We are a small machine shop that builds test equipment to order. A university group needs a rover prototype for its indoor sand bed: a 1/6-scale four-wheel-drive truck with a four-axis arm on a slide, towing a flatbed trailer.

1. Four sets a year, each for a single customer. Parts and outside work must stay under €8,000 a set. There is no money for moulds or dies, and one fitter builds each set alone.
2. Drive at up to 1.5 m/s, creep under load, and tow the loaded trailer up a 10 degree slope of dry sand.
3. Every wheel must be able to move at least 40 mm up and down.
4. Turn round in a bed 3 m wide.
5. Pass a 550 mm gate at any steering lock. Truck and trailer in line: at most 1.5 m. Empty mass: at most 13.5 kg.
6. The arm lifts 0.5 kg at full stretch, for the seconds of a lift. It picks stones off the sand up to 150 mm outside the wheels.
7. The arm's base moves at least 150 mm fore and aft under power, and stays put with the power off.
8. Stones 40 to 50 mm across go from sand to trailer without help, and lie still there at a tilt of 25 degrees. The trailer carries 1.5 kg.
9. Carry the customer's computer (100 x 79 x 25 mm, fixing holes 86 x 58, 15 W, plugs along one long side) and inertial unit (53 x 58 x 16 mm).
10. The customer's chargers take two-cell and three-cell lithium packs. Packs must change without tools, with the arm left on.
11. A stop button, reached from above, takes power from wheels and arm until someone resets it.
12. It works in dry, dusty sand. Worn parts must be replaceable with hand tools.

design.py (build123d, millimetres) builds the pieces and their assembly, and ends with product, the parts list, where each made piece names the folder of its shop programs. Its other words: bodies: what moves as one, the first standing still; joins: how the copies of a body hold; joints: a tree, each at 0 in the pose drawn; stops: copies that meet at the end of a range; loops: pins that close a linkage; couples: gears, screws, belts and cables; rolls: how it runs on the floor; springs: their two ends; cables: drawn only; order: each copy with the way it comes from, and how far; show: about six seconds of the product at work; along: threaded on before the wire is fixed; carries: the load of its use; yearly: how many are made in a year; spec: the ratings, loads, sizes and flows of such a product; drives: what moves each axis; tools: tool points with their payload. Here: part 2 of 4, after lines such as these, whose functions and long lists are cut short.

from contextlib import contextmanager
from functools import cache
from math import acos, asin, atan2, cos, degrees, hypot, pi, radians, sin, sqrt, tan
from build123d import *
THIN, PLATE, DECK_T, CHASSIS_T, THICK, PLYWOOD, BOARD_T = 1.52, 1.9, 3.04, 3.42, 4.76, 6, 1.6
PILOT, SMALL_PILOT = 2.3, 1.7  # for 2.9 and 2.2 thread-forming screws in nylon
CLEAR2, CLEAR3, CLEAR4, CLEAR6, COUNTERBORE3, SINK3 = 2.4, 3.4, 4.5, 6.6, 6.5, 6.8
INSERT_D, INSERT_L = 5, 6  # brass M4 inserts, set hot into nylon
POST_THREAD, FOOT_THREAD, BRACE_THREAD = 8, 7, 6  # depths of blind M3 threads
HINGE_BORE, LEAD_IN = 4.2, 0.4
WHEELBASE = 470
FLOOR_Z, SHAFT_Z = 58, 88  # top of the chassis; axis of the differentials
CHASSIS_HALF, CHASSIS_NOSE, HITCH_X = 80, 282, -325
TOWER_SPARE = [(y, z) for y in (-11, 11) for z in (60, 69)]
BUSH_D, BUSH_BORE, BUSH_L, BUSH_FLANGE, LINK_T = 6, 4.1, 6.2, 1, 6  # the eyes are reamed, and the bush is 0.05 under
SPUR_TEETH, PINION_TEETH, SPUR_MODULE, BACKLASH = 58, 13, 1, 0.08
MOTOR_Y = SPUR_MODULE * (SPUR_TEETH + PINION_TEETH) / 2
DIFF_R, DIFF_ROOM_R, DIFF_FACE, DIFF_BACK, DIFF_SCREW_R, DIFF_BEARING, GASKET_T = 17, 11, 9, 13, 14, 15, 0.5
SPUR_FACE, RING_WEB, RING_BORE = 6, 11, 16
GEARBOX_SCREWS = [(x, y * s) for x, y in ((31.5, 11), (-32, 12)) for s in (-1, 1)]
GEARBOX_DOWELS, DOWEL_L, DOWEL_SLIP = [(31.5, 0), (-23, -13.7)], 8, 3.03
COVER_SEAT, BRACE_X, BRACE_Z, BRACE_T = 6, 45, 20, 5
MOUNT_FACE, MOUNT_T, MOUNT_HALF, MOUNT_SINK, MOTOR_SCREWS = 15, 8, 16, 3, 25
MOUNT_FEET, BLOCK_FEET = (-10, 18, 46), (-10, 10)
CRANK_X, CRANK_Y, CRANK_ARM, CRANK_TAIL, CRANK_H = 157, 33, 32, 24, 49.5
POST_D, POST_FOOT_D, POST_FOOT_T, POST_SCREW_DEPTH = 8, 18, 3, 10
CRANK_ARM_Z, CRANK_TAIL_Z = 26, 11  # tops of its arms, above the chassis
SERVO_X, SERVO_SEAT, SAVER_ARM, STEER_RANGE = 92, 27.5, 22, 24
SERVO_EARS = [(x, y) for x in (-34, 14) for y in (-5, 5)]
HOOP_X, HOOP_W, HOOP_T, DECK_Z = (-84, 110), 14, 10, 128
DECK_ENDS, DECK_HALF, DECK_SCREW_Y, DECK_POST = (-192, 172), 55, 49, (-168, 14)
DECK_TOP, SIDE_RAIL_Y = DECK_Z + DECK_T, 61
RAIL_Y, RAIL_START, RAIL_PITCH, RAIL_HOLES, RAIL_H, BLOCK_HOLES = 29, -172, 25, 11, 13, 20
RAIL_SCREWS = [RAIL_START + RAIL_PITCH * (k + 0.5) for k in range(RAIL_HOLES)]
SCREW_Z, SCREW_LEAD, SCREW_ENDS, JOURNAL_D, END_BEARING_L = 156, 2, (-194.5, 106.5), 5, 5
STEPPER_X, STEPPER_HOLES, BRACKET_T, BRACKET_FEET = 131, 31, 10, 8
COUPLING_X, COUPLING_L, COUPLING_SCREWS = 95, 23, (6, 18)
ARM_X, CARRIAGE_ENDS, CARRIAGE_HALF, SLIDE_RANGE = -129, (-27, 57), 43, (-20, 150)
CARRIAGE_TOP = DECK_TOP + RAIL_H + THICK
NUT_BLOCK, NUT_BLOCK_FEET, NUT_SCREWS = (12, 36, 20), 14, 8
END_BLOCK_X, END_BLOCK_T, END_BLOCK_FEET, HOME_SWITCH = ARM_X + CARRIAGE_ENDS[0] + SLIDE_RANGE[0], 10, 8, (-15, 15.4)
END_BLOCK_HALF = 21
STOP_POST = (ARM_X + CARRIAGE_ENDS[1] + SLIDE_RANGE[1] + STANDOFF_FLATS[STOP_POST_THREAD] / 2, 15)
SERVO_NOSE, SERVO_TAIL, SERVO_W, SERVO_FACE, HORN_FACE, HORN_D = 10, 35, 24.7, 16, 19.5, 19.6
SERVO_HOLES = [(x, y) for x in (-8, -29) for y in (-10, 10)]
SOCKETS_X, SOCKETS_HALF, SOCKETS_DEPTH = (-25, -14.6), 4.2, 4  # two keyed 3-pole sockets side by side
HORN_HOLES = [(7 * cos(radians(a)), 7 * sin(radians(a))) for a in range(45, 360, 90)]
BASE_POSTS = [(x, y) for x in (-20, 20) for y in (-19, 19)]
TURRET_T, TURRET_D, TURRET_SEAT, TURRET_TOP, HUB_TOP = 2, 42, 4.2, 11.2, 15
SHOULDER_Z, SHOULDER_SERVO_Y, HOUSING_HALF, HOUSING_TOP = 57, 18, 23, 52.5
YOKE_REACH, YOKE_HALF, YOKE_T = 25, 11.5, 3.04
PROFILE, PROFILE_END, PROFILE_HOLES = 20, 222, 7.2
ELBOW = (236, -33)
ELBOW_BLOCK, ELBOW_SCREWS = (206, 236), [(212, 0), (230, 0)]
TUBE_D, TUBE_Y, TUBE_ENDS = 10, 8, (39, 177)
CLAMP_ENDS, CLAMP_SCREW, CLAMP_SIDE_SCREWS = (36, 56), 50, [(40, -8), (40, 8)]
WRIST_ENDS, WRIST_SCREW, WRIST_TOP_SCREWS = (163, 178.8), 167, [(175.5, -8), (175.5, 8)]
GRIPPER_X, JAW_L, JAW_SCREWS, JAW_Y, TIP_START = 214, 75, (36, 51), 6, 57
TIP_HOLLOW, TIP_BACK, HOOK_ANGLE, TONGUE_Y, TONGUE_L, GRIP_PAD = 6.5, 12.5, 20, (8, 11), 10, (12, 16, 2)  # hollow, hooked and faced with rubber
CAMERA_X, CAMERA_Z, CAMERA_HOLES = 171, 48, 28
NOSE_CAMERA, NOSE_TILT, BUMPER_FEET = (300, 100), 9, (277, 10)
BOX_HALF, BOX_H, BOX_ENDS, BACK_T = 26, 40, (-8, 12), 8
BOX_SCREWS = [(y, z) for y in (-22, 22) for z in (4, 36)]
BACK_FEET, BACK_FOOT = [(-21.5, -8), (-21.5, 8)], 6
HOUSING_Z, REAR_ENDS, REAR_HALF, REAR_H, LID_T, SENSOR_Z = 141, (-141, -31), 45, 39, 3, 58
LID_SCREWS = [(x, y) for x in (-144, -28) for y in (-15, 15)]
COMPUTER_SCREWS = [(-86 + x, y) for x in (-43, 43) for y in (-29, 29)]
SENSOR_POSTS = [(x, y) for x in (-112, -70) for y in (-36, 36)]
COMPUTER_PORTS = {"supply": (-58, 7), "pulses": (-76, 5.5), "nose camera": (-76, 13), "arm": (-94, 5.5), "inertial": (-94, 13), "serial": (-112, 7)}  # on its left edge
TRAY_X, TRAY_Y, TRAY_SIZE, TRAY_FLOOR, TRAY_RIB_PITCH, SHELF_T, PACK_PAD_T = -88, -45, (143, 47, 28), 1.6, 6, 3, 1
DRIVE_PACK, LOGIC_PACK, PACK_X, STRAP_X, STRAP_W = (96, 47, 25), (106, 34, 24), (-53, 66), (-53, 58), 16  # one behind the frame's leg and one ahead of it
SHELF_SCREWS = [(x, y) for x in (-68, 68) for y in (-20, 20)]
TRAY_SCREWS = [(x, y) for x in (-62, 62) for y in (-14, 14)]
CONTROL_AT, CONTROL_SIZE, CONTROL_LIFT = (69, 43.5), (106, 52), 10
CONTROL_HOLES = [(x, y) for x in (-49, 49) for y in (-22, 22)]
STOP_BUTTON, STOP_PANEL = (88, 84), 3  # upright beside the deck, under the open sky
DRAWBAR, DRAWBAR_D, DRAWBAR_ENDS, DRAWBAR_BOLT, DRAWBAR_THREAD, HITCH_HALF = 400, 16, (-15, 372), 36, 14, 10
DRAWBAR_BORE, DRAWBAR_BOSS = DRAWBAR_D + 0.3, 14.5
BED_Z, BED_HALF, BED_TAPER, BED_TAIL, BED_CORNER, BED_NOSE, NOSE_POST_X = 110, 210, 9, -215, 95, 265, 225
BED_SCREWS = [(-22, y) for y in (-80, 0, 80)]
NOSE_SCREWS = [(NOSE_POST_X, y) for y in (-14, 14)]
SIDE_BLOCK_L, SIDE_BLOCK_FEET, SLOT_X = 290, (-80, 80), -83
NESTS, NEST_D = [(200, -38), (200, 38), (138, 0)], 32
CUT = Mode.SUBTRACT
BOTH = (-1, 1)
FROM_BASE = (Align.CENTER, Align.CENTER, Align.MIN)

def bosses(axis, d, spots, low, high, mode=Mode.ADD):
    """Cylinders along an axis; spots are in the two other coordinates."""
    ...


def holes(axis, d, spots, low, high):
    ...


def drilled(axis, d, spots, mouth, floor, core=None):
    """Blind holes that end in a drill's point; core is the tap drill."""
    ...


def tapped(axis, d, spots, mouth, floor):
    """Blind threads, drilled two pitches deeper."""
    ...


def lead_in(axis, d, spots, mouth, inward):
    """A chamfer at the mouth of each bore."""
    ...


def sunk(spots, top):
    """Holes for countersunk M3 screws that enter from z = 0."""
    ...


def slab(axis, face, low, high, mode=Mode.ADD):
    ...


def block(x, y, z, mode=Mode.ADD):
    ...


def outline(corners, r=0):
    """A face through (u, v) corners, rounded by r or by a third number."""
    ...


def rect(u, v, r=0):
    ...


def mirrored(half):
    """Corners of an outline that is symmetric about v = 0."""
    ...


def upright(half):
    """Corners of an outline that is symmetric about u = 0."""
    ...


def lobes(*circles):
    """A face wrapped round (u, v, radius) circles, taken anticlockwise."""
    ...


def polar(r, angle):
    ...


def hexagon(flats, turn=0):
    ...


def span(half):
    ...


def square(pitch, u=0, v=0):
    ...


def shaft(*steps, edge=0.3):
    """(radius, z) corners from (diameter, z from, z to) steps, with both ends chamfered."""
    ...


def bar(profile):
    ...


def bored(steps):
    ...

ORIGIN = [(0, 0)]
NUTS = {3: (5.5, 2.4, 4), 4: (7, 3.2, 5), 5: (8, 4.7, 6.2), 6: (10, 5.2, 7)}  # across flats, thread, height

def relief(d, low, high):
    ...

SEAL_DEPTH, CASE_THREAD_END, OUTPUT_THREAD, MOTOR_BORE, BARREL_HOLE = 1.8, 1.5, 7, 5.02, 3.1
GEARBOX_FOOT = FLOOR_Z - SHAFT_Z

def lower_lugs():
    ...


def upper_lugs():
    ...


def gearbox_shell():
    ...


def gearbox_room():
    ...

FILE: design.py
def make_gear_cover(kick):
    with BuildPart() as cover:
        gearbox_shell()
        add(upper_lugs(), rotation=(0, -kick, 0))
        block(span(60), span(40), (0, 70), Mode.INTERSECT)
        gearbox_room()
        holes("z", 3.2, GEARBOX_SCREWS, 0, COVER_SEAT)
        drilled("z", DOWEL_SLIP, GEARBOX_DOWELS, 0, DOWEL_L / 2 + 1)
        holes("z", 6.2, GEARBOX_SCREWS, COVER_SEAT, 40)
        holes("z", PILOT, [(-BRACE_X, 0)], BRACE_Z - 10, BRACE_Z)
    return cover.part


BRACE_ENDS = (MOUNT_FACE + MOUNT_T / 2, WHEELBASE / 2 - BRACE_X)


def make_brace():
    with BuildPart() as brace:
        slab("z", rect((MOUNT_FACE, BRACE_ENDS[1] + 5), span(5), 2), 0, BRACE_T)
        slab("y", outline([(BRACE_ENDS[0] + 6, BRACE_T), (BRACE_ENDS[1] - 6, BRACE_T), (BRACE_ENDS[1] - 25, 10), (BRACE_ENDS[0] + 25, 10)]), -1.5, 1.5)
        holes("z", 3.2, [(x, 0) for x in BRACE_ENDS], 0, BRACE_T)
    return brace.part


# Centre unit: plates on edge, z outward from the spur's side, y up from the shaft
CENTRE_SEAT, MOTOR_PILOT = [(20.98, 0, 5), (19, 5, MOUNT_T)], 13.2  # 6801 seat, N7


def centre_plate(corners, feet):
    slab("z", outline(corners), 0, MOUNT_T)
    bored(CENTRE_SEAT)
    lead_in("z", CENTRE_SEAT[0][0], ORIGIN, 0, 1)
    tapped("y", 3, [(x, MOUNT_T / 2) for x in feet], GEARBOX_FOOT, GEARBOX_FOOT + POST_THREAD)
    tapped("y", 3, [(0, MOUNT_T / 2)], BRACE_Z, BRACE_Z - BRACE_THREAD)


MOTOR_HOLES = [(-MOTOR_Y, s * MOTOR_SCREWS / 2) for s in BOTH]


def make_motor_mount():
    with BuildPart() as mount:
        centre_plate([(-MOTOR_Y - 18, GEARBOX_FOOT), (MOUNT_HALF, GEARBOX_FOOT), (MOUNT_HALF, BRACE_Z, 6), (-MOTOR_Y - 18, BRACE_Z, 10)], [-y for y in MOUNT_FEET])
        holes("z", MOTOR_PILOT, [(-MOTOR_Y, 0)], 0, MOUNT_T)
        holes("z", CLEAR3, MOTOR_HOLES, 0, MOUNT_T)
        holes("z", COUNTERBORE3, MOTOR_HOLES, 0, MOUNT_SINK)
    return mount.part


def make_bearing_block():
    with BuildPart() as plate:
        centre_plate(upright([(MOUNT_HALF, GEARBOX_FOOT), (MOUNT_HALF, BRACE_Z, 6)]), BLOCK_FEET)
    return plate.part


GUARD_X, GUARD_FEET = (-MOUNT_FACE + 0.2, -3), [(-9, -37.5), (-9, 50.5)]


def make_gear_guard():  # z up from the chassis; with motor mount and bearing block it shuts the gears in
    axis, (back, front) = SHAFT_Z - FLOOR_Z, GUARD_X
    spur, pinion = (SPUR_MODULE * (teeth + 5) / 2 for teeth in (SPUR_TEETH, PINION_TEETH))
    hood = lambda wall, foot: lobes((1 - spur - wall, foot, 1), (MOTOR_Y + pinion + wall - 1, foot, 1), (MOTOR_Y, axis, pinion + wall), (0, axis, spur + wall))
    case = DIFF_R + 1
    arch = lambda y, r, foot: Face(Wire([*Wire.make_polygon([(y - r, axis), (y - r, foot), (y + r, foot), (y + r, axis)], close=False).edges(), Edge.make_three_point_arc((y + r, axis), (y, axis + r), (y - r, axis))]))
    with BuildPart() as guard:
        slab("x", hood(2, 1), back, front)
        bosses("z", 11, GUARD_FEET, 0, 12)
        slab("x", arch(0, case + 1.5, 0), front, -back)
        slab("x", arch(MOTOR_Y, 9, 0), front, 4.5)
        slab("x", hood(0, -2), back + 1.2, front - 1.5, CUT)
        slab("x", arch(0, case, -1), back, -back, CUT)
        slab("x", arch(MOTOR_Y, 7.5, -1), front - 2, 3, CUT)
        slab("x", arch(MOTOR_Y, pinion - 0.5, -1), back, back + 2, CUT)
        holes("z", PILOT, GUARD_FEET, 0, 11)
    return guard.part


def make_drive_motor():  # z = 0 is its face
    with BuildPart() as motor:
        bar(shaft((42, 0, 70), edge=1.5))
        bosses("z", 12.9, ORIGIN, -2, 0)
        for z in range(12, 60, 6):
            relief(40, z, z + 2.5)
        bored([(5.1, -2, 8), (20.5, 8, 62)])
        holes("z", 3, [(0, y) for _, y in MOTOR_HOLES], 0, 6)
    return motor.part


def make_drive_rotor():
    with BuildPart() as rotor:
        bar(shaft((5, -24.5, 8.1), (20, 8.1, 61.9)))
        block(span(3), (2, 3), (-25, -8), CUT)
    return rotor.part


# Steering: z up from the chassis
SAVER_TOP = SERVO_SEAT + 22
CRANK_POST = shaft((POST_FOOT_D, 0, POST_FOOT_T), (POST_D - 0.05, POST_FOOT_T, CRANK_H + 0.2))
CRANK_BOSS_T = 7


def crank_pivots(driven):
    """Where links hang on a bellcrank: (x, y, the top of that arm)."""
    return [(-CRANK_TAIL, 0, CRANK_TAIL_Z)] + [(0, -SAVER_ARM, SAVER_TOP)] * driven


def make_bellcrank(driven):
    with BuildPart() as crank:
        bosses("z", 14, ORIGIN, POST_FOOT_T + 0.1, CRANK_H)
        slab("z", lobes((0, 0, 7), (CRANK_ARM, 0, 4.5)), CRANK_ARM_Z - 6, CRANK_ARM_Z)
        for x, y, top in crank_pivots(driven):
            slab("z", lobes((0, 0, 7), (x, y, 5.5)), top - CRANK_BOSS_T, top)
            holes("z", INSERT_D, [(x, y)], top - CRANK_BOSS_T, top)
        bored([(POST_D, 0, CRANK_H)])
        lead_in("z", POST_D, ORIGIN, POST_FOOT_T + 0.1, 1)
        holes("z", 3.2, [(CRANK_ARM, 0)], 0, CRANK_H)
    return crank.part


def make_crank_post():
    with BuildPart() as post:
        bar(CRANK_POST)
        tapped("z", 4, ORIGIN, 0, POST_SCREW_DEPTH)
        tapped("z", 4, ORIGIN, CRANK_POST[-1][1], CRANK_POST[-1][1] - POST_SCREW_DEPTH)
    return post.part


def make_flat_link(length):
    with BuildPart() as link:
        slab("z", rect((0, length), span(3.5)), 0.15, LINK_T)
        bosses("z", 11, [(0, 0), (length, 0)], 0.15, LINK_T)
        holes("z", BUSH_D, [(0, 0), (length, 0)], 0, LINK_T)
    return link.part


SERVO_FEET, SERVO_LEAD_Z = [(-35, 0), (15.5, 8.5)], 7


def make_servo_mount():
    with BuildPart() as mount:
        slab("z", rect((-40, 20), (-10, 13.5), 2), 0, SERVO_SEAT)
        block((-30.5, 10.5), (-11, 10.5), (0, SERVO_SEAT), CUT)
        block((10, 20), (-11, 4), (SERVO_LEAD_Z - 3.5, SERVO_LEAD_Z + 3.5), CUT)  # the servo slides in from the side, its grommet and lead along this groove
        holes("z", PILOT, SERVO_EARS, SERVO_SEAT - 9, SERVO_SEAT)
        holes("z", PILOT, SERVO_FEET, 0, 11)
    return mount.part


def servo_spline(grow=0):
    return outline([polar((2.95 if k % 2 else 2.65) + grow, 7.2 * k) for k in range(50)])


def make_steering_servo():  # z = 0 under its ears
    with BuildPart() as servo:
        slab("z", rect((-30, 10), span(10), 1.5), -26.7, 10)
        slab("z", rect((-37.2, 17.2), span(9), 1.5), 0, 2.5)
        bosses("z", 13, ORIGIN, 10, 11.6)
        block((10, 14), span(3.5), (SERVO_LEAD_Z - SERVO_SEAT - 2.5, SERVO_LEAD_Z - SERVO_SEAT + 2.5))
        holes("z", 3.4, SERVO_EARS, 0, 2.5)
        bored([(6.1, 6, 11.6), (10.2, 3, 6)])
    return servo.part


def make_steering_output():
    with BuildPart() as output:
        bar(shaft((10, 3.05, 5.95), (6, 5.95, 11.8)))
        slab("z", servo_spline(), 11.8, 15.4)
        bored([(3, 9, 15.4)])
    return output.part


def make_servo_saver():
    top = SAVER_TOP - SERVO_SEAT
    with BuildPart() as saver:
        bosses("z", 19, ORIGIN, 12, top - 2)
        slab("z", lobes((0, 0, 8), (0, -SAVER_ARM, 5)), top - 7, top)
        slab("z", servo_spline(0.03), 12, 15.4, CUT)
        bored([(3.2, 15, top), (6.5, 18, top)])
        holes("z", 4, [(0, -SAVER_ARM)], 0, top)
    return saver.part


# Chassis: underside at z = 0
def ends(spots):
    return [(s * (WHEELBASE / 2 + x), y) for s in BOTH for x, y in spots]


def moved(spots, x, y):
    return [(x + u, y + v) for u, v in spots]


HOOP_FEET = [(x, s * (CHASSIS_HALF - HOOP_T / 2)) for x in HOOP_X for s in BOTH]
DECK_POSTS = [(DECK_POST[0], s * DECK_POST[1]) for s in BOTH]
CRANK_POSTS = [(CRANK_X, s * CRANK_Y) for s in BOTH]
CENTRE_FEET = [(-BRACE_ENDS[0], y) for y in MOUNT_FEET] + [(BRACE_ENDS[0], y) for y in BLOCK_FEET]
BUMPER_SCREWS = [(BUMPER_FEET[0], s * BUMPER_FEET[1]) for s in BOTH]
CHASSIS_SUNK = ends(GEARBOX_SCREWS) + HOOP_FEET + DECK_POSTS + CENTRE_FEET + GUARD_FEET + BUMPER_SCREWS + moved(SERVO_FEET, SERVO_X, -CRANK_Y) + moved(CONTROL_HOLES, *CONTROL_AT)
CHASSIS_TAPPED = moved(TRAY_SCREWS, TRAY_X, TRAY_Y)


def make_chassis():
    with BuildPart() as plate:
        slab("z", outline(mirrored([(HITCH_X - 13, 12, 8), (-285, 16, 20), (-272, 28, 10), (-200, 28, 15), (-165, CHASSIS_HALF, 12), (128, CHASSIS_HALF, 12), (200, 28, 15), (CHASSIS_NOSE, 28, 4)])), 0, CHASSIS_T)
        sunk(CHASSIS_SUNK, CHASSIS_T)
        holes("z", 3, CHASSIS_TAPPED, 0, CHASSIS_T)
        holes("z", CLEAR4, CRANK_POSTS, 0, CHASSIS_T)
        holes("z", CLEAR6, [(HITCH_X, 0)], 0, CHASSIS_T)
        slab("z", rect((-DIFF_BACK - 1.5, -SPUR_FACE + 1.5), span(14), 3), 0, CHASSIS_T, CUT)  # sand falls out under the spur
    return plate.part


PACKS = list(zip(PACK_X, (DRIVE_PACK, LOGIC_PACK)))
TRAY_HALF, PACK_STOP, STRAP_T = TRAY_SIZE[1] / 2, 8, 1.2
FUSE_AT, RELAY_AT = (-31, 0), (36, 0)  # in the tray


def make_battery_tray():  # it houses the drive's fuse and relay, and carries the packs on its shelf
    length, width, high = TRAY_SIZE
    with BuildPart() as tray:
        slab("z", rect(span(length / 2), span(TRAY_HALF), 3), 0, high)
        with GridLocations(TRAY_RIB_PITCH, 0, length // TRAY_RIB_PITCH, 1):
            Box(2, width + 2, high, align=FROM_BASE)
        block(span(length / 2 - 2), span(TRAY_HALF - 2), (TRAY_FLOOR, high), CUT)
        bosses("z", 7, SHELF_SCREWS, 0, high)
        holes("z", PILOT, SHELF_SCREWS, high - 11, high)
        for x in STRAP_X:
            block((x - STRAP_W / 2 - 0.5, x + STRAP_W / 2 + 0.5), span(width), (high - STRAP_T - 0.3, high), CUT)
        block((-length, 0), span(16), (TRAY_FLOOR, high), CUT)  # the fuse pulls out at the back
        block((-16, 14), (0, width), (4, high), CUT)  # for the leads
        holes("z", CLEAR3, TRAY_SCREWS, 0, TRAY_FLOOR)
    return tray.part


def make_battery_shelf():  # z = 0 on its top; open outward, so that each pack slides straight out
    with BuildPart() as shelf:
        block(span(TRAY_SIZE[0] / 2), (-TRAY_HALF, TRAY_HALF + 2), (-SHELF_T, 0))
        for x, (length, width, _) in PACKS:
            block((x - length / 2 - 2.5, x + length / 2 + 2.5), (-TRAY_HALF, width - TRAY_HALF + 2), (-SHELF_T, PACK_STOP))
            block((x - length / 2 - 0.5, x + length / 2 + 0.5), (-TRAY_HALF, width - TRAY_HALF), (0, PACK_STOP), CUT)
            block((x - length / 2 + 14, x + length / 2 - 14), (-TRAY_HALF, TRAY_HALF + 2), (0, PACK_STOP), CUT)
        block((GUARD_X[0] - TRAY_X - 1, GUARD_X[1] - TRAY_X + 1), (LOGIC_PACK[1] - TRAY_HALF, TRAY_HALF), (-SHELF_T, 0), CUT)
        holes("z", CLEAR3, SHELF_SCREWS, -SHELF_T, 0)
        with Locations(*SHELF_SCREWS):
            Cone(0, SINK3 / 2, SINK3 / 2, align=(Align.CENTER, Align.CENTER, Align.MAX), mode=CUT)
    return shelf.part


def make_pack(size):
    with BuildPart() as pack:
        Box(*size, align=FROM_BASE)
        fillet(pack.edges().filter_by(Axis.X), 2)
    return pack.part


def make_pack_pad(pack):  # it keeps the cells off the screw heads
    with BuildPart() as pad:
        Box(*pack[:2], PACK_PAD_T, align=FROM_BASE)
    return pad.part


def make_strap(pack):  # round the shelf and one pack
    width, high = pack[1], PACK_PAD_T + pack[2]
    loop = lambda t: outline([(-TRAY_HALF - t, -SHELF_T - t), (TRAY_HALF + 2 + t, -SHELF_T - t), (TRAY_HALF + 2 + t, t / 2), (width - TRAY_HALF + t, high + t), (-TRAY_HALF - t, high + t)])
    with BuildPart() as strap:
        slab("x", loop(STRAP_T), *span(STRAP_W / 2))
        slab("x", loop(0), *span(STRAP_W / 2), CUT)
    return strap.part


def make_speed_controller():
    with BuildPart() as unit:
        slab("z", rect(span(26), span(19), 3), 0, 30)
        for y in range(-14, 15, 4):
            block(span(26), (y - 1, y + 1), (22, 30), CUT)
    return unit.part


def make_relay():  # on its side, its 9.5 x 1.2 load blades and 6.3 x 0.8 coil blades toward -x
    with BuildPart() as unit:
        slab("x", rect(span(13), (0, 26), 1.5), *span(13))
        for side in BOTH:
            block((-27, -13), (side * 8.4, side * 9.6), (13 - 4.75, 13 + 4.75))
            block((-24, -13), span(3.15), (13 + side * 8, 13 + side * 8.8))
    return unit.part


def make_fuse_holder():  # lying flat, with a MAXI fuse (ISO 8820-3 type E, 29.2 x 8.9 x 34.3) toward -x
    with BuildPart() as unit:
        slab("x", rect(span(18), (0, 14), 2), *span(15))
        block((-15 - 21.6, -15), span(29.2 / 2), (7 - 8.9 / 2, 7 + 8.9 / 2))
    return unit.part


def make_stop_button():  # z = 0 on the panel
    with BuildPart() as button:
        bar([(8, -28), (8, 0), (10, 0), (10, 5), (6, 5), (6, 13), (15, 13), (15, 22), (10, 27)])
    return button.part


def make_stop_nut():
    with BuildPart() as nut:
        slab("z", hexagon(20), 0, 4)
        bored([(16, 0, 4)])
    return nut.part


def make_control_board():
    with BuildPart() as board:
        slab("z", rect(span(CONTROL_SIZE[0] / 2), span(CONTROL_SIZE[1] / 2), 2), 0, BOARD_T)
        holes("z", 3.2, CONTROL_HOLES, 0, BOARD_T)
    return board.part


# Bumper: z up from the chassis; its camera: z up from the bumper's platform
def make_bumper():
    platform = Pos(NOSE_CAMERA[0], 0, NOSE_CAMERA[1] - FLOOR_Z) * Rot(0, -NOSE_TILT, 0)
    side = lambda x, z: ((p := (platform * Pos(x, 0, z)).position).X, p.Z)
    with BuildPart() as bumper:
        slab("y", outline([(272, 0), (CHASSIS_NOSE, 0), side(20, -9), side(20, 0), side(-27, 0)]), *span(30))
        slab("y", outline([side(10, -12), side(21, -12), side(21, 0), side(10, 0)], 2), *span(42))
        for way in BOTH:
            slab("y", outline([(277, 6), (280, 6), side(6, -15), side(6, -5), side(-23, -5)], 1), way * 16, way * 31, CUT)
        holes("z", PILOT, BUMPER_SCREWS, 0, 11)
        with Locations(*(platform * Pos(x, y, -9) for x, y in BACK_FEET)):
            Cylinder(PILOT / 2, 9, align=FROM_BASE, mode=CUT)
    return bumper.part


def make_camera_box():
    back, front = BOX_ENDS
    middle, wide, high = BOX_H / 2, BOX_HALF - 6, BOX_H / 2 - 4
    with BuildPart() as box:
        slab("x", rect(span(BOX_HALF), (0, BOX_H), 1.5), back, front)
        slab("x", outline(upright([(wide - 2, 2), (wide - 2, 8), (BOX_HALF - 2, 8), (BOX_HALF - 2, BOX_H - 8), (wide - 2, BOX_H - 8), (wide - 2, BOX_H - 2)])), back, front - 2.5, CUT)
        for way in BOTH:  # four windows leave a cross
            slab("x", outline([(0, middle + way * 3), (wide - 4, middle + way * high), (4 - wide, middle + way * high)]), 0, front, CUT)
            slab("x", outline([(way * 4, middle), (way * wide, middle + high - 3), (way * wide, middle - high + 3)]), 0, front, CUT)
        holes("x", SMALL_PILOT, BOX_SCREWS, back, back + 8)
    return box.part


NOSE_LENS_Z = 31


def make_camera_back():
    front = BOX_ENDS[0]
    with BuildPart() as back:
        slab("x", rect(span(BOX_HALF), (0, BOX_H), 1.5), front - BACK_T, front)
        slab("z", rect((-26, front - 1), span(13), 2), 0, BACK_FOOT)
        slab("y", outline([(-20, BOX_H), (-5, BOX_H + 0.3), (-6, 87, 7), (-21, 87, 7)]), -BOX_HALF, -13)  # an upright lug with an eye
        block((-17, -9), (-BOX_HALF, -13), (BOX_H - 1, BOX_H + 1))
        holes("y", 9, [(-13.5, 79.5)], -BOX_HALF, -BOX_HALF + 2)
        holes("y", 4.5, [(-13.5, 79.5)], -BOX_HALF, -13)
        block((-10, 0), (-21.5, -17.5), (51, 67), CUT)
        holes("x", CLEAR2, BOX_SCREWS, front - BACK_T, front)
        holes("x", 4.8, BOX_SCREWS, front - BACK_T, front - 3.5)
        holes("x", 7, [(0, 16)], front - BACK_T, front)
        holes("z", 3.2, BACK_FEET, 0, BACK_FOOT)
    return back.part


def make_nose_camera():
    with BuildPart() as camera:
        block((BOX_ENDS[0], BOX_ENDS[0] + 5), span(12.5), (21, 37))
        bosses("x", 8, [(0, NOSE_LENS_Z)], BOX_ENDS[0], BOX_ENDS[1] - 3)
    return camera.part


# Rear housing: from the outboard face of the rear tower
REAR_NECK = [(y, SHAFT_Z + z - HOUSING_Z) for y, z in TOWER_SPARE]
COMPUTER_Z, COMPUTER_HALF, PORT_BLOCK, PORT_TOP = 9, 39.5, (-122, -50), 17


def make_computer_housing():
    with BuildPart() as housing:
        slab("z", rect(REAR_ENDS, span(REAR_HALF), 4), 0, REAR_H)
        slab("y", outline([(REAR_ENDS[1], 0), (0, 0), (0, 22), (-22, REAR_H), (REAR_ENDS[1], REAR_H)]), *span(19))
        bosses("z", 8, LID_SCREWS[:2], REAR_H - 12, REAR_H)
        slab("z", rect((REAR_ENDS[0] + 2.5, REAR_ENDS[1] - 2.5), span(REAR_HALF - 2.5), 2), 2.5, REAR_H, CUT)
        block((REAR_ENDS[1] + 1, -3), span(7), (3, REAR_H), CUT)
        bosses("z", 8, COMPUTER_SCREWS, 0, COMPUTER_Z)
        holes("z", PILOT, COMPUTER_SCREWS, 0, COMPUTER_Z)
        holes("z", PILOT, LID_SCREWS, REAR_H - 9, REAR_H)
        holes("x", PILOT, REAR_NECK, -10, 0)
        for x in range(-116, -50, 12):  # air comes in through the floor
            block((x - 2, x + 2), span(22), (0, 3), CUT)
        for side in BOTH:
            slab("x", rect((side * 31 - 9, side * 31 + 9), (14, 34), 3), REAR_ENDS[1] - 3, REAR_ENDS[1], CUT)
        slab("y", rect((PORT_BLOCK[0] - 2, PORT_BLOCK[1] + 2), (COMPUTER_Z, COMPUTER_Z + PORT_TOP + 2), 2), REAR_HALF - 3, REAR_HALF, CUT)  # the plugs go in from the left
    return housing.part


def make_computer():
    with BuildPart() as unit:
        slab("z", rect((-136, -36), span(COMPUTER_HALF), 3), 0, BOARD_T)
        block((-121, -63), span(20), (BOARD_T, 25))
        block(PORT_BLOCK, (22, COMPUTER_HALF), (BOARD_T, PORT_TOP))
        for name, (x, z) in COMPUTER_PORTS.items():
            if name == "supply":  # for a 5.5 barrel plug
                holes("y", 6, [(x, z)], COMPUTER_HALF - 9, COMPUTER_HALF)
            else:  # USB-A, and a shrouded header of that size
                block((x - 6.25, x + 6.25), (COMPUTER_HALF - 9, COMPUTER_HALF), (z - 2.55, z + 2.55), CUT)
        for y in range(-16, 17, 4):
            block((-121, -63), (y - 1, y + 1), (10, 25), CUT)
        holes("z", 3.2, COMPUTER_SCREWS, 0, BOARD_T)
    return unit.part


def make_housing_lid():
    with BuildPart() as lid:
        slab("z", rect(REAR_ENDS, span(REAR_HALF), 4), 0, LID_T)
        slab("z", rect((REAR_ENDS[0] - 7, REAR_ENDS[1] + 7), span(19), 3), 0, LID_T)
        bosses("z", 11, SENSOR_POSTS, 0, SENSOR_Z - REAR_H)
        holes("z", PILOT, SENSOR_POSTS, 6, SENSOR_Z - REAR_H)
        holes("z", 3.2, LID_SCREWS, 0, LID_T)
        for x in range(-116, -60, 10):
            block((x - 2, x + 2), span(22), (0, LID_T), CUT)
    return lid.part


def make_sensor_tray():
    with BuildPart() as tray:
        slab("z", rect((-143, -55), span(REAR_HALF), 2), 0, 24)
        block((-141, -57), span(REAR_HALF - 2), (3, 24), CUT)
        block((-58, -55), (-REAR_HALF, -8), (3, 24), CUT)
        block((-58, -55), (-8, REAR_HALF - 2), (3, 12), CUT)
        holes("z", 3.2, SENSOR_POSTS, 0, 3)
    return tray.part


def make_inertial_unit():
    with BuildPart() as unit:
        slab("z", rect((-115, -62), span(29), 3), 0, 16)
        bosses("x", 9, [(-20, 8)], -62, -54)
    return unit.part


# Deck and slide
DECK_SCREWS = [(x, s * DECK_SCREW_Y) for x in HOOP_X for s in BOTH]
BRACKET_SCREWS = [(STEPPER_X - BRACKET_T / 2, s * BRACKET_FEET) for s in BOTH]
END_SCREWS = [(END_BLOCK_X - END_BLOCK_T / 2, s * END_BLOCK_FEET) for s in BOTH]
DECK_TAPPED = [(x, s * RAIL_Y) for x in RAIL_SCREWS for s in BOTH]
BLOCK_SCREWS = square(BLOCK_HOLES, 0, -RAIL_Y) + square(BLOCK_HOLES, 0, RAIL_Y)
NUT_BLOCK_SCREWS = [(CARRIAGE_ENDS[1] - NUT_BLOCK[0] / 2, s * NUT_BLOCK_FEET) for s in BOTH]
DECK_POST_SHAPE = shaft((10, 0, DECK_Z - FLOOR_Z))
COUPLING = shaft((14, 0, COUPLING_L), edge=0.5)
COUPLING_BORES = [(8.03, 0, SCREW_ENDS[1] - COUPLING_X + 0.2), (MOTOR_BORE, SCREW_ENDS[1] - COUPLING_X + 0.2, COUPLING_L)]

SCREW_H, CARRIAGE_NOTCH = SCREW_Z - DECK_TOP, (17, 22)


def make_deck_frame():
    high, (u, v) = DECK_Z - FLOOR_Z, STOP_BUTTON
    hoop = lambda half: outline(upright([(CHASSIS_HALF - HOOP_T, high - HOOP_T, 4), (CHASSIS_HALF - HOOP_T, 0), (half, 0), (half, high, 14)]))
    with BuildPart() as frame:
        for x in HOOP_X:
            slab("x", hoop(CHASSIS_HALF - 0.8), x - 0.5, x + 0.5)  # a seam runs down each leg
            for side in BOTH:
                slab("x", hoop(CHASSIS_HALF), x + side * 0.5, x + side * HOOP_W / 2)
        for side in BOTH:
            block(HOOP_X, (side * (SIDE_RAIL_Y - HOOP_T / 2), side * (SIDE_RAIL_Y + HOOP_T / 2)), (high - HOOP_T, high))
        slab("z", lobes((u, v, 17), (u - 15, SIDE_RAIL_Y, 2), (u + 15, SIDE_RAIL_Y, 2)), high - HOOP_T, high)  # for the stop button
        holes("z", 16.2, [STOP_BUTTON], high - HOOP_T, high)
        holes("z", 28, [STOP_BUTTON], high - HOOP_T, high - STOP_PANEL)
        holes("z", PILOT, HOOP_FEET, 0, 14)
        holes("z", PILOT, DECK_SCREWS, high - 8, high)
        holes("z", 5, [(x, y) for x, y in DECK_TAPPED if abs(x - HOOP_X[0]) < HOOP_W / 2], high - 3, high)  # over the tips of two rail screws
    return frame.part


def make_deck_post():
    with BuildPart() as post:
        bar(DECK_POST_SHAPE)
        tapped("z", 3, ORIGIN, 0, POST_THREAD)
        tapped("z", 3, ORIGIN, DECK_Z - FLOOR_Z, DECK_Z - FLOOR_Z - POST_THREAD)
    return post.part


def make_deck():
    with BuildPart() as deck:
        slab("z", outline(mirrored([(DECK_ENDS[0], 40, 5), (-160, DECK_HALF, 10), (STEPPER_X - 4, DECK_HALF, 6), (STEPPER_X + 12, 24, 6), (DECK_ENDS[1], 24, 4)])), 0, DECK_T)
        holes("z", CLEAR3, DECK_SCREWS + DECK_POSTS + BRACKET_SCREWS + END_SCREWS, 0, DECK_T)
        holes("z", CLEAR6, [STOP_POST], 0, DECK_T)
        holes("z", 3, DECK_TAPPED, 0, DECK_T)
    return deck.part


def rail_section(play):
    return outline(upright([(6 + play, -play), (6 + play, 3.6), (5 + play, 4.6), (5 + play, 5.4), (6 + play, 6.4), (6 + play, 8 + play)]))


def make_rail():
    with BuildPart() as rail:
        slab("x", rail_section(0), RAIL_START, RAIL_START + RAIL_PITCH * RAIL_HOLES)
        with Locations(*((x, 0, 8) for x in RAIL_SCREWS)):
            CounterBoreHole(1.75, 3, 4.5)
    return rail.part


def make_rail_block():
    with BuildPart() as runner:
        block(span(16.2), span(13.5), (3, RAIL_H))
        block(span(22.7), span(13), (3, RAIL_H - 0.5))
        slab("x", rail_section(0.05), -25, 25, CUT)
        holes("z", 3, square(BLOCK_HOLES), RAIL_H - 3.5, RAIL_H)
    return runner.part


def make_carriage():
    with BuildPart() as plate:
        slab("z", rect(CARRIAGE_ENDS, span(CARRIAGE_HALF + 2), 3), 0, THICK)
        holes("z", CLEAR3, BLOCK_SCREWS, 0, THICK)
        for side in BOTH:
            block(CARRIAGE_NOTCH, (side * CARRIAGE_HALF, side * (CARRIAGE_HALF + 2)), (0, THICK), CUT)
        sunk(BASE_POSTS + NUT_BLOCK_SCREWS, THICK)
    return plate.part


def make_nut_block():
    length, width, high = NUT_BLOCK
    z, front = SCREW_Z - CARRIAGE_TOP, CARRIAGE_ENDS[1]
    with BuildPart() as holder:
        slab("x", outline(upright([(width / 2, 0), (width / 2, high, 1.5)])), front - length, front)
        holes("x", 10.8, [(0, z)], 0, front)  # the nut finds the screw before it is tightened
        holes("x", PILOT, [(s * NUT_SCREWS, z) for s in BOTH], 0, front)
        holes("z", PILOT, NUT_BLOCK_SCREWS, 0, 13)
    return holder.part


def make_screw_nut():  # z = 0 under its flange
    with BuildPart() as nut:
        bar(shaft((10.2, -10, 0), (22, 0, 3.5)))
        bored([(8.1, -10, 3.5)])
        holes("z", 3.4, [polar(NUT_SCREWS, a) for a in range(0, 360, 90)], 0, 3.5)
    return nut.part


def make_lead_screw():  # plain at its thread's crests; it comes with a journal and an M5 thread at one end, and a flat at the other
    shoulder = END_BLOCK_X - END_BLOCK_T + END_BEARING_L
    with BuildPart() as screw:
        bar(shaft((JOURNAL_D, SCREW_ENDS[0], shoulder), (7.96, shoulder, SCREW_ENDS[1]), edge=0.6))
        block(span(4), (3.5, 4), (COUPLING_X + 2, SCREW_ENDS[1]), CUT)
    return screw.part


def make_coupling():
    with BuildPart() as coupling:
        bar(COUPLING)
        bored(COUPLING_BORES)
        lead_in("z", COUPLING_BORES[0][0], ORIGIN, 0, 1)
        holes("y", 3, [(0, z) for z in COUPLING_SCREWS], 0, 8)
    return coupling.part


# Plates on edge on the deck: y up from the deck
RETAINERS = [(s * 10.8, SCREW_H) for s in BOTH]  # two washers keep the end bearing in, and a nut holds it on the screw's shoulder: it takes the thrust both ways
HOME_L, HOME_RECESS = 20, 0.3  # the switch trips 0.9 before the carriage meets the block
BRACKET_SINK, STEPPER_PILOT, END_SEAT, HOME_BORE = 2, 22.1, [(15.99, 0, END_BEARING_L), (13, END_BEARING_L, END_BLOCK_T)], 4.1  # 625 seat, N7


def make_stepper_bracket():
    with BuildPart() as bracket:
        slab("z", outline(upright([(21, 0), (21, SCREW_H + 21, 3)])), 0, BRACKET_T)
        holes("z", STEPPER_PILOT, [(0, SCREW_H)], 0, BRACKET_T)
        holes("z", CLEAR3, square(STEPPER_HOLES, 0, SCREW_H), 0, BRACKET_T)
        holes("z", COUNTERBORE3, square(STEPPER_HOLES, 0, SCREW_H), 0, BRACKET_SINK)
        tapped("y", 3, [(y, BRACKET_T / 2) for _, y in BRACKET_SCREWS], 0, FOOT_THREAD)
    return bracket.part


def make_end_block():
    with BuildPart() as holder:
        slab("z", outline(upright([(END_BLOCK_HALF, 0), (END_BLOCK_HALF, SCREW_H - 3, 3), (9, SCREW_H + 12, 6)])), 0, END_BLOCK_T)
        for d, low, high in END_SEAT:
            holes("z", d, [(0, SCREW_H)], low, high)
        lead_in("z", END_SEAT[0][0], [(0, SCREW_H)], 0, 1)
        holes("z", HOME_BORE, [HOME_SWITCH], 0, END_BLOCK_T)
        holes("x", 3, [(HOME_SWITCH[1], END_BLOCK_T / 2)], -END_BLOCK_HALF, HOME_SWITCH[0])
        tapped("z", 3, RETAINERS, 0, FOOT_THREAD)
        tapped("y", 3, [(y, END_BLOCK_T / 2) for _, y in END_SCREWS], 0, FOOT_THREAD)
    return holder.part


def stepper_square(corner):
    return outline(upright([(21.15 - corner, -21.15), (21.15, corner - 21.15), (21.15, 21.15 - corner), (21.15 - corner, 21.15)]))


def make_stepper_caps():  # z = 0 is the flange, NEMA 17
    with BuildPart() as caps:
        slab("z", stepper_square(3.5), 0, 9)
        slab("z", stepper_square(3.5), 29, 40)
        bosses("z", 22, ORIGIN, -2, 30)
        bored([(5.1, -2, 10), (16.4, 10, 28), (8, 38, 40)])
        holes("z", 3, square(STEPPER_HOLES), 0, 4.5)
        holes("z", 5.5, square(STEPPER_HOLES), 38.5, 40)
    return caps.part


def make_stepper_stator():
    with BuildPart() as stator:
        slab("z", stepper_square(5.5), 9, 29)
        bored([(22, 9, 29)])
    return stator.part


def make_stepper_rotor():
    with BuildPart() as rotor:
        bar(shaft((5, -24, 10.05), (16, 10.05, 27.95)))
        block(span(3), (2, 3), (-24, -9), CUT)
    return rotor.part


# Bus servos: the output along z, the case toward -x
def make_bus_servo(idler):  # the sockets lie beside the idler, or else beside the horn
    half, sockets = SERVO_W / 2, -1 if idler else 1
    with BuildPart() as case:
        slab("z", outline(mirrored([(-SERVO_TAIL, half, 1.5), (2, half, 2), (SERVO_NOSE, 6, 3)])), *span(SERVO_FACE))
        for z in (-6, 6):  # seams of the middle shell
            block((-SERVO_TAIL + 2, 1), (half - 0.3, half), (z - 0.2, z + 0.2), CUT)
            block((-SERVO_TAIL + 2, 1), (-half, 0.3 - half), (z - 0.2, z + 0.2), CUT)
        bored([(6.1, -SERVO_FACE if idler else 0, SERVO_FACE), (12.2, 5, 10)])
        for side in BOTH:
            holes("z", 2, SERVO_HOLES, side * SERVO_FACE, side * (SERVO_FACE - 4.5))
        block(SOCKETS_X, span(SOCKETS_HALF), (sockets * SERVO_FACE, sockets * (SERVO_FACE - SOCKETS_DEPTH)), CUT)
    return case.part


def plug_window():
    """An opening over a servo's sockets, 1 wider all round."""
    return rect((SOCKETS_X[0] - 1, SOCKETS_X[1] + 1), span(SOCKETS_HALF + 1), 1)


def make_servo_horn(idler):
    with BuildPart() as horn:
        bosses("z", 6, ORIGIN, -HORN_FACE if idler else 0.5, HORN_FACE)
        bosses("z", 12, ORIGIN, 5.05, 9.95)
        for side in BOTH if idler else (1,):
            bosses("z", HORN_D, ORIGIN, side * (SERVO_FACE + 0.2), side * HORN_FACE)
            holes("z", 3, HORN_HOLES, side * (SERVO_FACE + 0.2), side * HORN_FACE)
            holes("z", 5, ORIGIN, side * (HORN_FACE - 1.5), side * HORN_FACE)
    return horn.part


# Arm base: z = 0 under the servo plate
BASE_SERVO_HOLES = [(-x, y) for x, y in SERVO_HOLES]
HUB_FLANGE, HUB_SCREWS = TURRET_TOP + 0.4, square(24)  # the flange carries the shoulder's moment into the housing's thin floor
TURRET_FLANGE, HUB_SKIRT = PLATE + TURRET_T, (HORN_D + 0.03, PLATE + 0.2, HORN_FACE - SERVO_FACE)  # the skirt centres hub and bearing on the horn
TURRET_HUB = shaft((21.2, HUB_SKIRT[1], TURRET_SEAT), (25.01, TURRET_SEAT, TURRET_TOP), (28.6, TURRET_TOP, HUB_FLANGE), (TURRET_D, HUB_FLANGE, HUB_TOP), edge=0.2)  # 6805 seat, m5
TURRET_BORES, HORN_CLEAR = [(34, PLATE, TURRET_SEAT), (36.98, TURRET_SEAT, TURRET_TOP)], 6  # 6805 seat, N7; open below, so that a press can back the inner ring
ARM_BOARD = ((-26, 40), span(28))


def make_arm_board():
    with BuildPart() as board:
        slab("z", rect(*ARM_BOARD, 2), 0, BOARD_T)
        holes("z", 3.2, BASE_POSTS, 0, BOARD_T)
    return board.part


def make_servo_plate():  # it comes off with the base servo, and leaves the bearing where it is
    with BuildPart() as plate:
        slab("z", outline(mirrored([(-25, 24, 4), (25, 24, 4), (SERVO_TAIL, 13, 3)])), 0, PLATE)
        bored([(HORN_D + 1, 0, PLATE)])
        holes("z", CLEAR2, BASE_SERVO_HOLES, 0, PLATE)
        holes("z", CLEAR3, BASE_POSTS, 0, PLATE)
    return plate.part


def make_turret_plate():
    with BuildPart() as plate:
        slab("z", rect(span(25), span(24), 4), PLATE, TURRET_FLANGE)
        bosses("z", TURRET_D, ORIGIN, PLATE, TURRET_TOP)
        bored(TURRET_BORES)
        lead_in("z", TURRET_BORES[-1][0], ORIGIN, TURRET_TOP, -1)
        holes("z", CLEAR3, BASE_POSTS, PLATE, TURRET_FLANGE)
    return plate.part


def make_turret_hub():
    with BuildPart() as hub:
        bar(TURRET_HUB)
        holes("z", CLEAR3, HORN_HOLES, 0, HUB_TOP)
        holes("z", 3, HUB_SCREWS, HUB_FLANGE, HUB_TOP)
        bored([(HORN_CLEAR, 0, HUB_TOP), HUB_SKIRT])
        lead_in("z", HUB_SKIRT[0], ORIGIN, HUB_SKIRT[1], 1)
    return hub.part


def channel(inside, t, leg):
    """The section of a U whose web's outer face lies on v = 0, bent to a radius of one thickness."""
    return outline([(-inside - t, leg), (-inside - t, 0, 2 * t), (inside + t, 0, 2 * t), (inside + t, leg), (inside, leg), (inside, t, t), (-inside, t, t), (-inside, leg)])


HOUSING_IN, YOKE_IN = SHOULDER_SERVO_Y + SERVO_FACE, SHOULDER_SERVO_Y + HORN_FACE
PROFILE_SCREWS = square(2 * PROFILE_HOLES)
CLIP_SCREW = (0, -24)


def make_shoulder_housing():
    axis = SHOULDER_Z - HUB_TOP
    with BuildPart() as housing:
        slab("x", channel(HOUSING_IN, THIN, axis), *span(HOUSING_HALF))
        slab("y", outline(upright([(HOUSING_HALF, -1), (HOUSING_HALF, HOUSING_TOP - HUB_TOP, 2)])), -40, 40, Mode.INTERSECT)
        holes("y", HORN_D + 1, [(0, axis)], -40, 40)
        holes("y", CLEAR2, [(y, axis + x) for x, y in SERVO_HOLES], -40, 40)
        slab("y", Pos(0, axis) * Rot(0, 0, 90) * plug_window(), -40, 40, CUT)
        slab("y", rect(span(7), (8, 10.4)), -40, 40, CUT)
        holes("z", CLEAR3, HORN_HOLES + HUB_SCREWS, 0, THIN)
        bored([(6, 0, THIN)])
    return housing.part


def make_shoulder_yoke():  # z = 0 on the face that carries the upper arm
    axis = YOKE_REACH + YOKE_T
    with BuildPart() as yoke:
        slab("x", channel(YOKE_IN, YOKE_T, axis + YOKE_HALF), *span(YOKE_HALF))
        slab("y", outline(upright([(YOKE_HALF, -1), (YOKE_HALF, axis + YOKE_HALF, YOKE_HALF - 0.5)])), -45, 45, Mode.INTERSECT)
        holes("y", 3.2, moved(HORN_HOLES, 0, axis), -45, 45)
        holes("y", 6.5, [(0, axis)], -45, 45)
        holes("z", 3.2, PROFILE_SCREWS + [CLIP_SCREW], 0, YOKE_T)
    return yoke.part


def make_cable_clip():  # stands on the yoke, with an eye for a tie
    with BuildPart() as clip:
        slab("y", outline([(-5, 0), (11, 0), (11, 17, 2), (3, 17, 2), (3, 7), (-5, 7)]), -4, 4)
        holes("y", 4.5, [(7, 12)], -4, 4)
        holes("z", PILOT, ORIGIN, 0, 7)
    return clip.part


def profile_corners():
    """The 20 x 20 section with four 6 mm T-slots."""
    side = [(10, -10), (10, -3), (8.2, -3), (8.2, -4.8), (5.8, -4.8), (3.9, -2.8), (3.9, 2.8), (5.8, 4.8), (8.2, 4.8), (8.2, 3), (10, 3)]
    return [corner for a, b in ((1, 0), (0, 1), (-1, 0), (0, -1)) for corner in ((a * u - b * v, b * u + a * v) for u, v in side)]


PROFILE_ENDS, PROFILE_BORE, PROFILE_THREAD = (YOKE_REACH + YOKE_T, PROFILE_END), 4.2, 9


# Upper arm: x along it from the shoulder
def make_upper_arm():
    with BuildPart() as arm:
        slab("x", outline(profile_corners()), *PROFILE_ENDS)
        holes("x", PROFILE_BORE, ORIGIN, *PROFILE_ENDS)
        tapped("x", 3, PROFILE_SCREWS, PROFILE_ENDS[0], PROFILE_ENDS[0] + PROFILE_THREAD)
        tapped("x", 3, PROFILE_SCREWS, PROFILE_END, PROFILE_END - PROFILE_THREAD)
    return arm.part


ELBOW_SEAT = PROFILE_END + 4


def make_elbow_block():
    with BuildPart() as cap:
        slab("y", outline([(ELBOW_BLOCK[0], -12.5), (ELBOW_BLOCK[1], -12.5), (ELBOW_BLOCK[1], 12.5, 3), (ELBOW_BLOCK[0], 12.5)]), *span(HORN_FACE))
        block((ELBOW_BLOCK[0], PROFILE_END), span(PROFILE / 2 + 0.15), span(PROFILE / 2 + 0.15), CUT)
        holes("x", CLEAR3, PROFILE_SCREWS, PROFILE_END, ELBOW_SEAT)
        holes("x", 6.4, PROFILE_SCREWS, ELBOW_SEAT, ELBOW_BLOCK[1])
        for side in BOTH:
            holes("y", PILOT, ELBOW_SCREWS, side * HORN_FACE, side * 10.5)
    return cap.part


def make_elbow_plate():
    x, z = ELBOW
    with BuildPart() as plate:
        slab("z", outline([(ELBOW_BLOCK[0], 12.5, 2), (ELBOW_BLOCK[0], -12.5, 3), (x - 11.5, -20, 5), (x - 11.5, z - 11.5, 11), (x + 11.5, z - 11.5, 11), (x + 11.5, 4, 3), (x + 3, 12.5, 3)]), 0, PLATE)
        holes("z", 3.2, moved(HORN_HOLES, x, z) + ELBOW_SCREWS, 0, PLATE)
        holes("z", 6.5, [ELBOW], 0, PLATE)
        slab("z", rect((223.5, 225.5), (-11, 6)), 0, PLATE, CUT)
    return plate.part


# Forearm: x along it from the elbow
TUBES = [(-TUBE_Y, 0), (TUBE_Y, 0)]
CLAMP_HALF, WRIST_JAW, WRIST_HALF, WRIST_SIDE_SCREW = 11.5, 8, 15, (169, -11.5)


def make_forearm_plate():
    with BuildPart() as plate:
        slab("z", outline(mirrored([(4.5, 13.5, 1.5), (CLAMP_ENDS[0], 13.5, 5), (CLAMP_ENDS[0] + 8, CLAMP_HALF, 2)])), 0, THIN)
        bored([(HORN_D + 1, 0, THIN)])
        holes("z", CLEAR2, BASE_SERVO_HOLES + CLAMP_SIDE_SCREWS, 0, THIN)
        slab("z", Rot(0, 0, 180) * plug_window(), 0, THIN, CUT)
    return plate.part


def make_forearm_clamp():
    root, end = CLAMP_ENDS
    with BuildPart() as clamp:
        block((root, root + 8), span(SERVO_FACE), span(CLAMP_HALF))
        slab("x", rect(span(SERVO_FACE), span(WRIST_JAW), 4), root, end)
        holes("x", TUBE_D + 0.1, TUBES, TUBE_ENDS[0], end)
        lead_in("x", TUBE_D + 0.1, TUBES, end, -1)
        block((root + 8, end), span(SERVO_FACE), span(0.6), CUT)
        holes("z", 3.2, [(CLAMP_SCREW, 0)], *span(WRIST_JAW))
        for side in BOTH:
            holes("y", SMALL_PILOT, CLAMP_SIDE_SCREWS, side * SERVO_FACE, side * (SERVO_FACE - 6.5))
    return clamp.part


def make_wrist_block():
    start, end = WRIST_ENDS
    with BuildPart() as wrist:
        slab("y", rect((start, GRIPPER_X - 4), span(SERVO_FACE), 2), *span(WRIST_HALF))
        block((end, GRIPPER_X), span(SERVO_W / 2 + 0.2), span(SERVO_FACE), CUT)
        holes("x", TUBE_D + 0.1, TUBES, start, TUBE_ENDS[1])
        lead_in("x", TUBE_D + 0.1, TUBES, start, 1)
        block((start, start + 10), span(WRIST_HALF), span(0.6), CUT)
        holes("y", SMALL_PILOT, [WRIST_SIDE_SCREW], -WRIST_HALF, 8 - WRIST_HALF)
        holes("z", 3.2, [(WRIST_SCREW, 0)], *span(WRIST_JAW))
        holes("z", 6.2, [(WRIST_SCREW, 0)], WRIST_JAW, SERVO_FACE)
        block((start, end), span(2), (-SERVO_FACE, 3.5 - SERVO_FACE), CUT)  # for the servo's lead
        slab("z", Pos(WRIST_SCREW, 0) * hexagon(NUTS[3][0] + 0.3, 30), -SERVO_FACE, -WRIST_JAW, CUT)
        for side in BOTH:
            holes("z", SMALL_PILOT, WRIST_TOP_SCREWS, side * SERVO_FACE, side * (SERVO_FACE - 7))
    return wrist.part


# Gripper: x from its axis; the fixed jaw lies at +y
def jaw_screws(side):
    return [(x, side * JAW_Y) for x in JAW_SCREWS]


def make_fixed_jaw_plate():
    tail = WRIST_TOP_SCREWS[0][0] - GRIPPER_X - 3.5
    with BuildPart() as plate:
        slab("z", outline([(tail, -13.5, 2), (-4.5, -13.5, 1.5), (-4.5, 0), (24, 0.5, 3), (TIP_START, 0.5, 2), (TIP_START, 11, 4), (8, 20, 15), (-16, 14.5), (tail, 14.5, 2)]), 0, THIN)
        bored([(HORN_D + 1, 0, THIN)])
        holes("z", CLEAR2, SERVO_HOLES + moved(WRIST_TOP_SCREWS, -GRIPPER_X, 0) + jaw_screws(1), 0, THIN)
        slab("z", plug_window(), 0, THIN, CUT)
        block((tail, SOCKETS_X[0]), span(2), (0, THIN), CUT)  # for the servo's lead
    return plate.part


def make_moving_jaw_plate():
    with BuildPart() as plate:
        slab("z", lobes((0, 0, 11), (TIP_START - 5, -JAW_Y, 5.5)), 0, PLATE)
        holes("z", 3.2, HORN_HOLES, 0, PLATE)
        holes("z", CLEAR2, jaw_screws(-1), 0, PLATE)
        bored([(6.5, 0, PLATE)])
    return plate.part


def make_finger(half, root):
    """A ladder between two jaw plates, with a tongue for the tip."""
    with BuildPart() as finger:
        bosses("z", 7, jaw_screws(1), *span(half))
        block((root, TIP_START - 5), (JAW_Y - 3, JAW_Y + 3), span(3.5))
        block((TIP_START - 5, TIP_START), (TIP_HOLLOW - 1.5, TIP_BACK), span(10))
        block((TIP_START, TIP_START + TONGUE_L), TONGUE_Y, span(5))
        for side in BOTH:
            holes("z", SMALL_PILOT, jaw_screws(1), side * half, side * (half - 7))
    return finger.part


HOOK = Pos(JAW_L, GRIP_PAD[2]) * Rot(0, 0, -HOOK_ANGLE)  # the end of the hook's face, which runs back along -x


def make_finger_tip():  # the hook reaches round a stone, and draws it toward the hinge
    hook_start = JAW_L - (TIP_HOLLOW - GRIP_PAD[2]) / tan(radians(HOOK_ANGLE))
    with BuildPart() as tip:
        slab("y", outline(mirrored([(TIP_START, 10.5), (JAW_L, 8.5)])), 0, TIP_BACK)
        slab("z", outline([(TIP_START, TIP_HOLLOW), (hook_start, TIP_HOLLOW), (JAW_L, GRIP_PAD[2]), (JAW_L, TIP_BACK, 5), (TIP_START, TIP_BACK)]), *span(11), Mode.INTERSECT)
        block((TIP_START, TIP_START + TONGUE_L + 0.3), (TONGUE_Y[0] - 0.2, TONGUE_Y[1] + 0.2), span(5.2), CUT)
    return tip.part


def make_finger_pad():
    length, width, t = GRIP_PAD
    with BuildPart() as pad:
        slab("z", rect((-length, 0), span(width / 2), 1), 0, t)
    return pad.part


CAMERA_FOOT = SERVO_FACE + THIN
CAMERA_SCREWS = square(CAMERA_HOLES, 0, CAMERA_Z)


def make_camera_bracket():
    with BuildPart() as bracket:
        slab("x", outline(upright([(12, CAMERA_FOOT), (19, CAMERA_Z - 19, 3), (19, CAMERA_Z + 20, 3)])), CAMERA_X - 7, CAMERA_X - 3)
        block((CAMERA_X - 7, CAMERA_X + 9), span(12), (CAMERA_FOOT, CAMERA_FOOT + 3))
        slab("y", outline([(CAMERA_X - 3, CAMERA_FOOT + 3), (CAMERA_X + 9, CAMERA_FOOT + 3), (CAMERA_X - 3, CAMERA_FOOT + 11)]), -2, 2)
        bosses("x", 6, CAMERA_SCREWS, CAMERA_X - 3, CAMERA_X)
        holes("x", SMALL_PILOT, CAMERA_SCREWS, CAMERA_X - 7, CAMERA_X)
        holes("x", 9, [(0, CAMERA_Z - 10)], CAMERA_X - 7, CAMERA_X)
        holes("z", CLEAR2, WRIST_TOP_SCREWS, CAMERA_FOOT, CAMERA_FOOT + 3)
    return bracket.part


def make_wrist_camera():
    with BuildPart() as camera:
        slab("x", rect(span(19), (CAMERA_Z - 19, CAMERA_Z + 19), 2), CAMERA_X, CAMERA_X + BOARD_T)
        block((CAMERA_X, CAMERA_X + 6), span(8), (CAMERA_Z - 8, CAMERA_Z + 8))
        bosses("x", 12, [(0, CAMERA_Z)], CAMERA_X, CAMERA_X + 14)
        bosses("x", 15, [(0, CAMERA_Z)], CAMERA_X + 13, CAMERA_X + 18)
        holes("x", 9, [(0, CAMERA_Z)], CAMERA_X + 17, CAMERA_X + 18)
        holes("x", CLEAR2, CAMERA_SCREWS, CAMERA_X, CAMERA_X + BOARD_T)
    return camera.part


# Trailer
def make_bulkhead():
    with BuildPart() as bulkhead:
        slab("y", rect((-29, 26), (-25, 31), 4), *span(17.5))
        bosses("x", 26, ORIGIN, 0, DRAWBAR_BOLT + 9)
        block((DRAWBAR_BOLT - 6, DRAWBAR_BOLT + 6), span(6), span(DRAWBAR_BOSS))
        add(lower_lugs())
        add(upper_lugs())
        slab("x", outline(upright([(15, 30), (15, 66, 15), (90, BED_Z - 12, 3), (90, BED_Z)])), -29, -15)
        slab("x", outline(upright([(8, 76), (48, BED_Z - 14)]), 2), -29, -15, CUT)
        holes("x", DRAWBAR_BORE, ORIGIN, DRAWBAR_ENDS[0], 50)
        lead_in("x", DRAWBAR_BORE, ORIGIN, DRAWBAR_BOLT + 9, -1)
        holes("z", HINGE_BORE, [(DRAWBAR_BOLT, 0)], *span(DRAWBAR_BOSS))
        holes("z", PILOT, BED_SCREWS, BED_Z - 11, BED_Z)
    return bulkhead.part


def make_drawbar():
    with BuildPart() as pole:
        bosses("x", DRAWBAR_D, ORIGIN, *DRAWBAR_ENDS)
        tapped("x", 8, ORIGIN, DRAWBAR_ENDS[1], DRAWBAR_ENDS[1] - DRAWBAR_THREAD)
        holes("z", HINGE_BORE, [(DRAWBAR_BOLT, 0)], -10, 10)
        holes("y", HINGE_BORE, [(NOSE_POST_X, 0)], -10, 10)
    return pole.part


def make_nose_post():
    with BuildPart() as post:
        slab("x", outline(upright([(DRAWBAR_BOSS, -13, 6), (DRAWBAR_BOSS, 13, 6), (7, 28, 10), (7, BED_Z - 30, 10), (20, BED_Z - 12, 3), (20, BED_Z)])), NOSE_POST_X - 8, NOSE_POST_X + 8)
        holes("x", DRAWBAR_BORE, ORIGIN, NOSE_POST_X - 8, NOSE_POST_X + 8)
        lead_in("x", DRAWBAR_BORE, ORIGIN, NOSE_POST_X - 8, 1)
        holes("y", HINGE_BORE, [(NOSE_POST_X, 0)], *span(DRAWBAR_BOSS))
        holes("z", PILOT, NOSE_SCREWS, BED_Z - 11, BED_Z)
    return post.part


SIDE_BLOCK_IN = 18  # its screws, from the bed's edge
BED_SLOTS = [(x, y, 38, 6) for x in (-67, 0, 67) for y in (-68, 68)] + [(0, y, 6, 32) for y in (-40, 0, 40)] + [(x, 0, 26, 6) for x in (-43, 43)]


def bed_edge(side):
    """The middle of a side block, y inward."""
    return Pos(BED_CORNER, side * BED_HALF) * Rot(0, 0, side * BED_TAPER) * Pos(-SIDE_BLOCK_L / 2 - 6, 0) * Rot(0, 0, 90 + 90 * side)


BED_HOLES = BED_SCREWS + NOSE_SCREWS + [tuple((bed_edge(s) * Pos(x, SIDE_BLOCK_IN)).position)[:2] for x in SIDE_BLOCK_FEET for s in BOTH]


def make_bed():
    with BuildPart() as bed:
        slab("z", outline(mirrored([(BED_TAIL, BED_HALF - (BED_CORNER - BED_TAIL) * tan(radians(BED_TAPER)), 6), (BED_CORNER, BED_HALF, 6), (BED_NOSE, 35, 10)])), 0, PLYWOOD)
        holes("z", CLEAR3, BED_HOLES, 0, PLYWOOD)
        holes("z", NEST_D, NESTS, 0, PLYWOOD)
        for x, y, length, width in BED_SLOTS:  # for lashing straps
            slab("z", Pos(SLOT_X + x, y) * rect(span(length / 2), span(width / 2)), 0, PLYWOOD, CUT)
    return bed.part
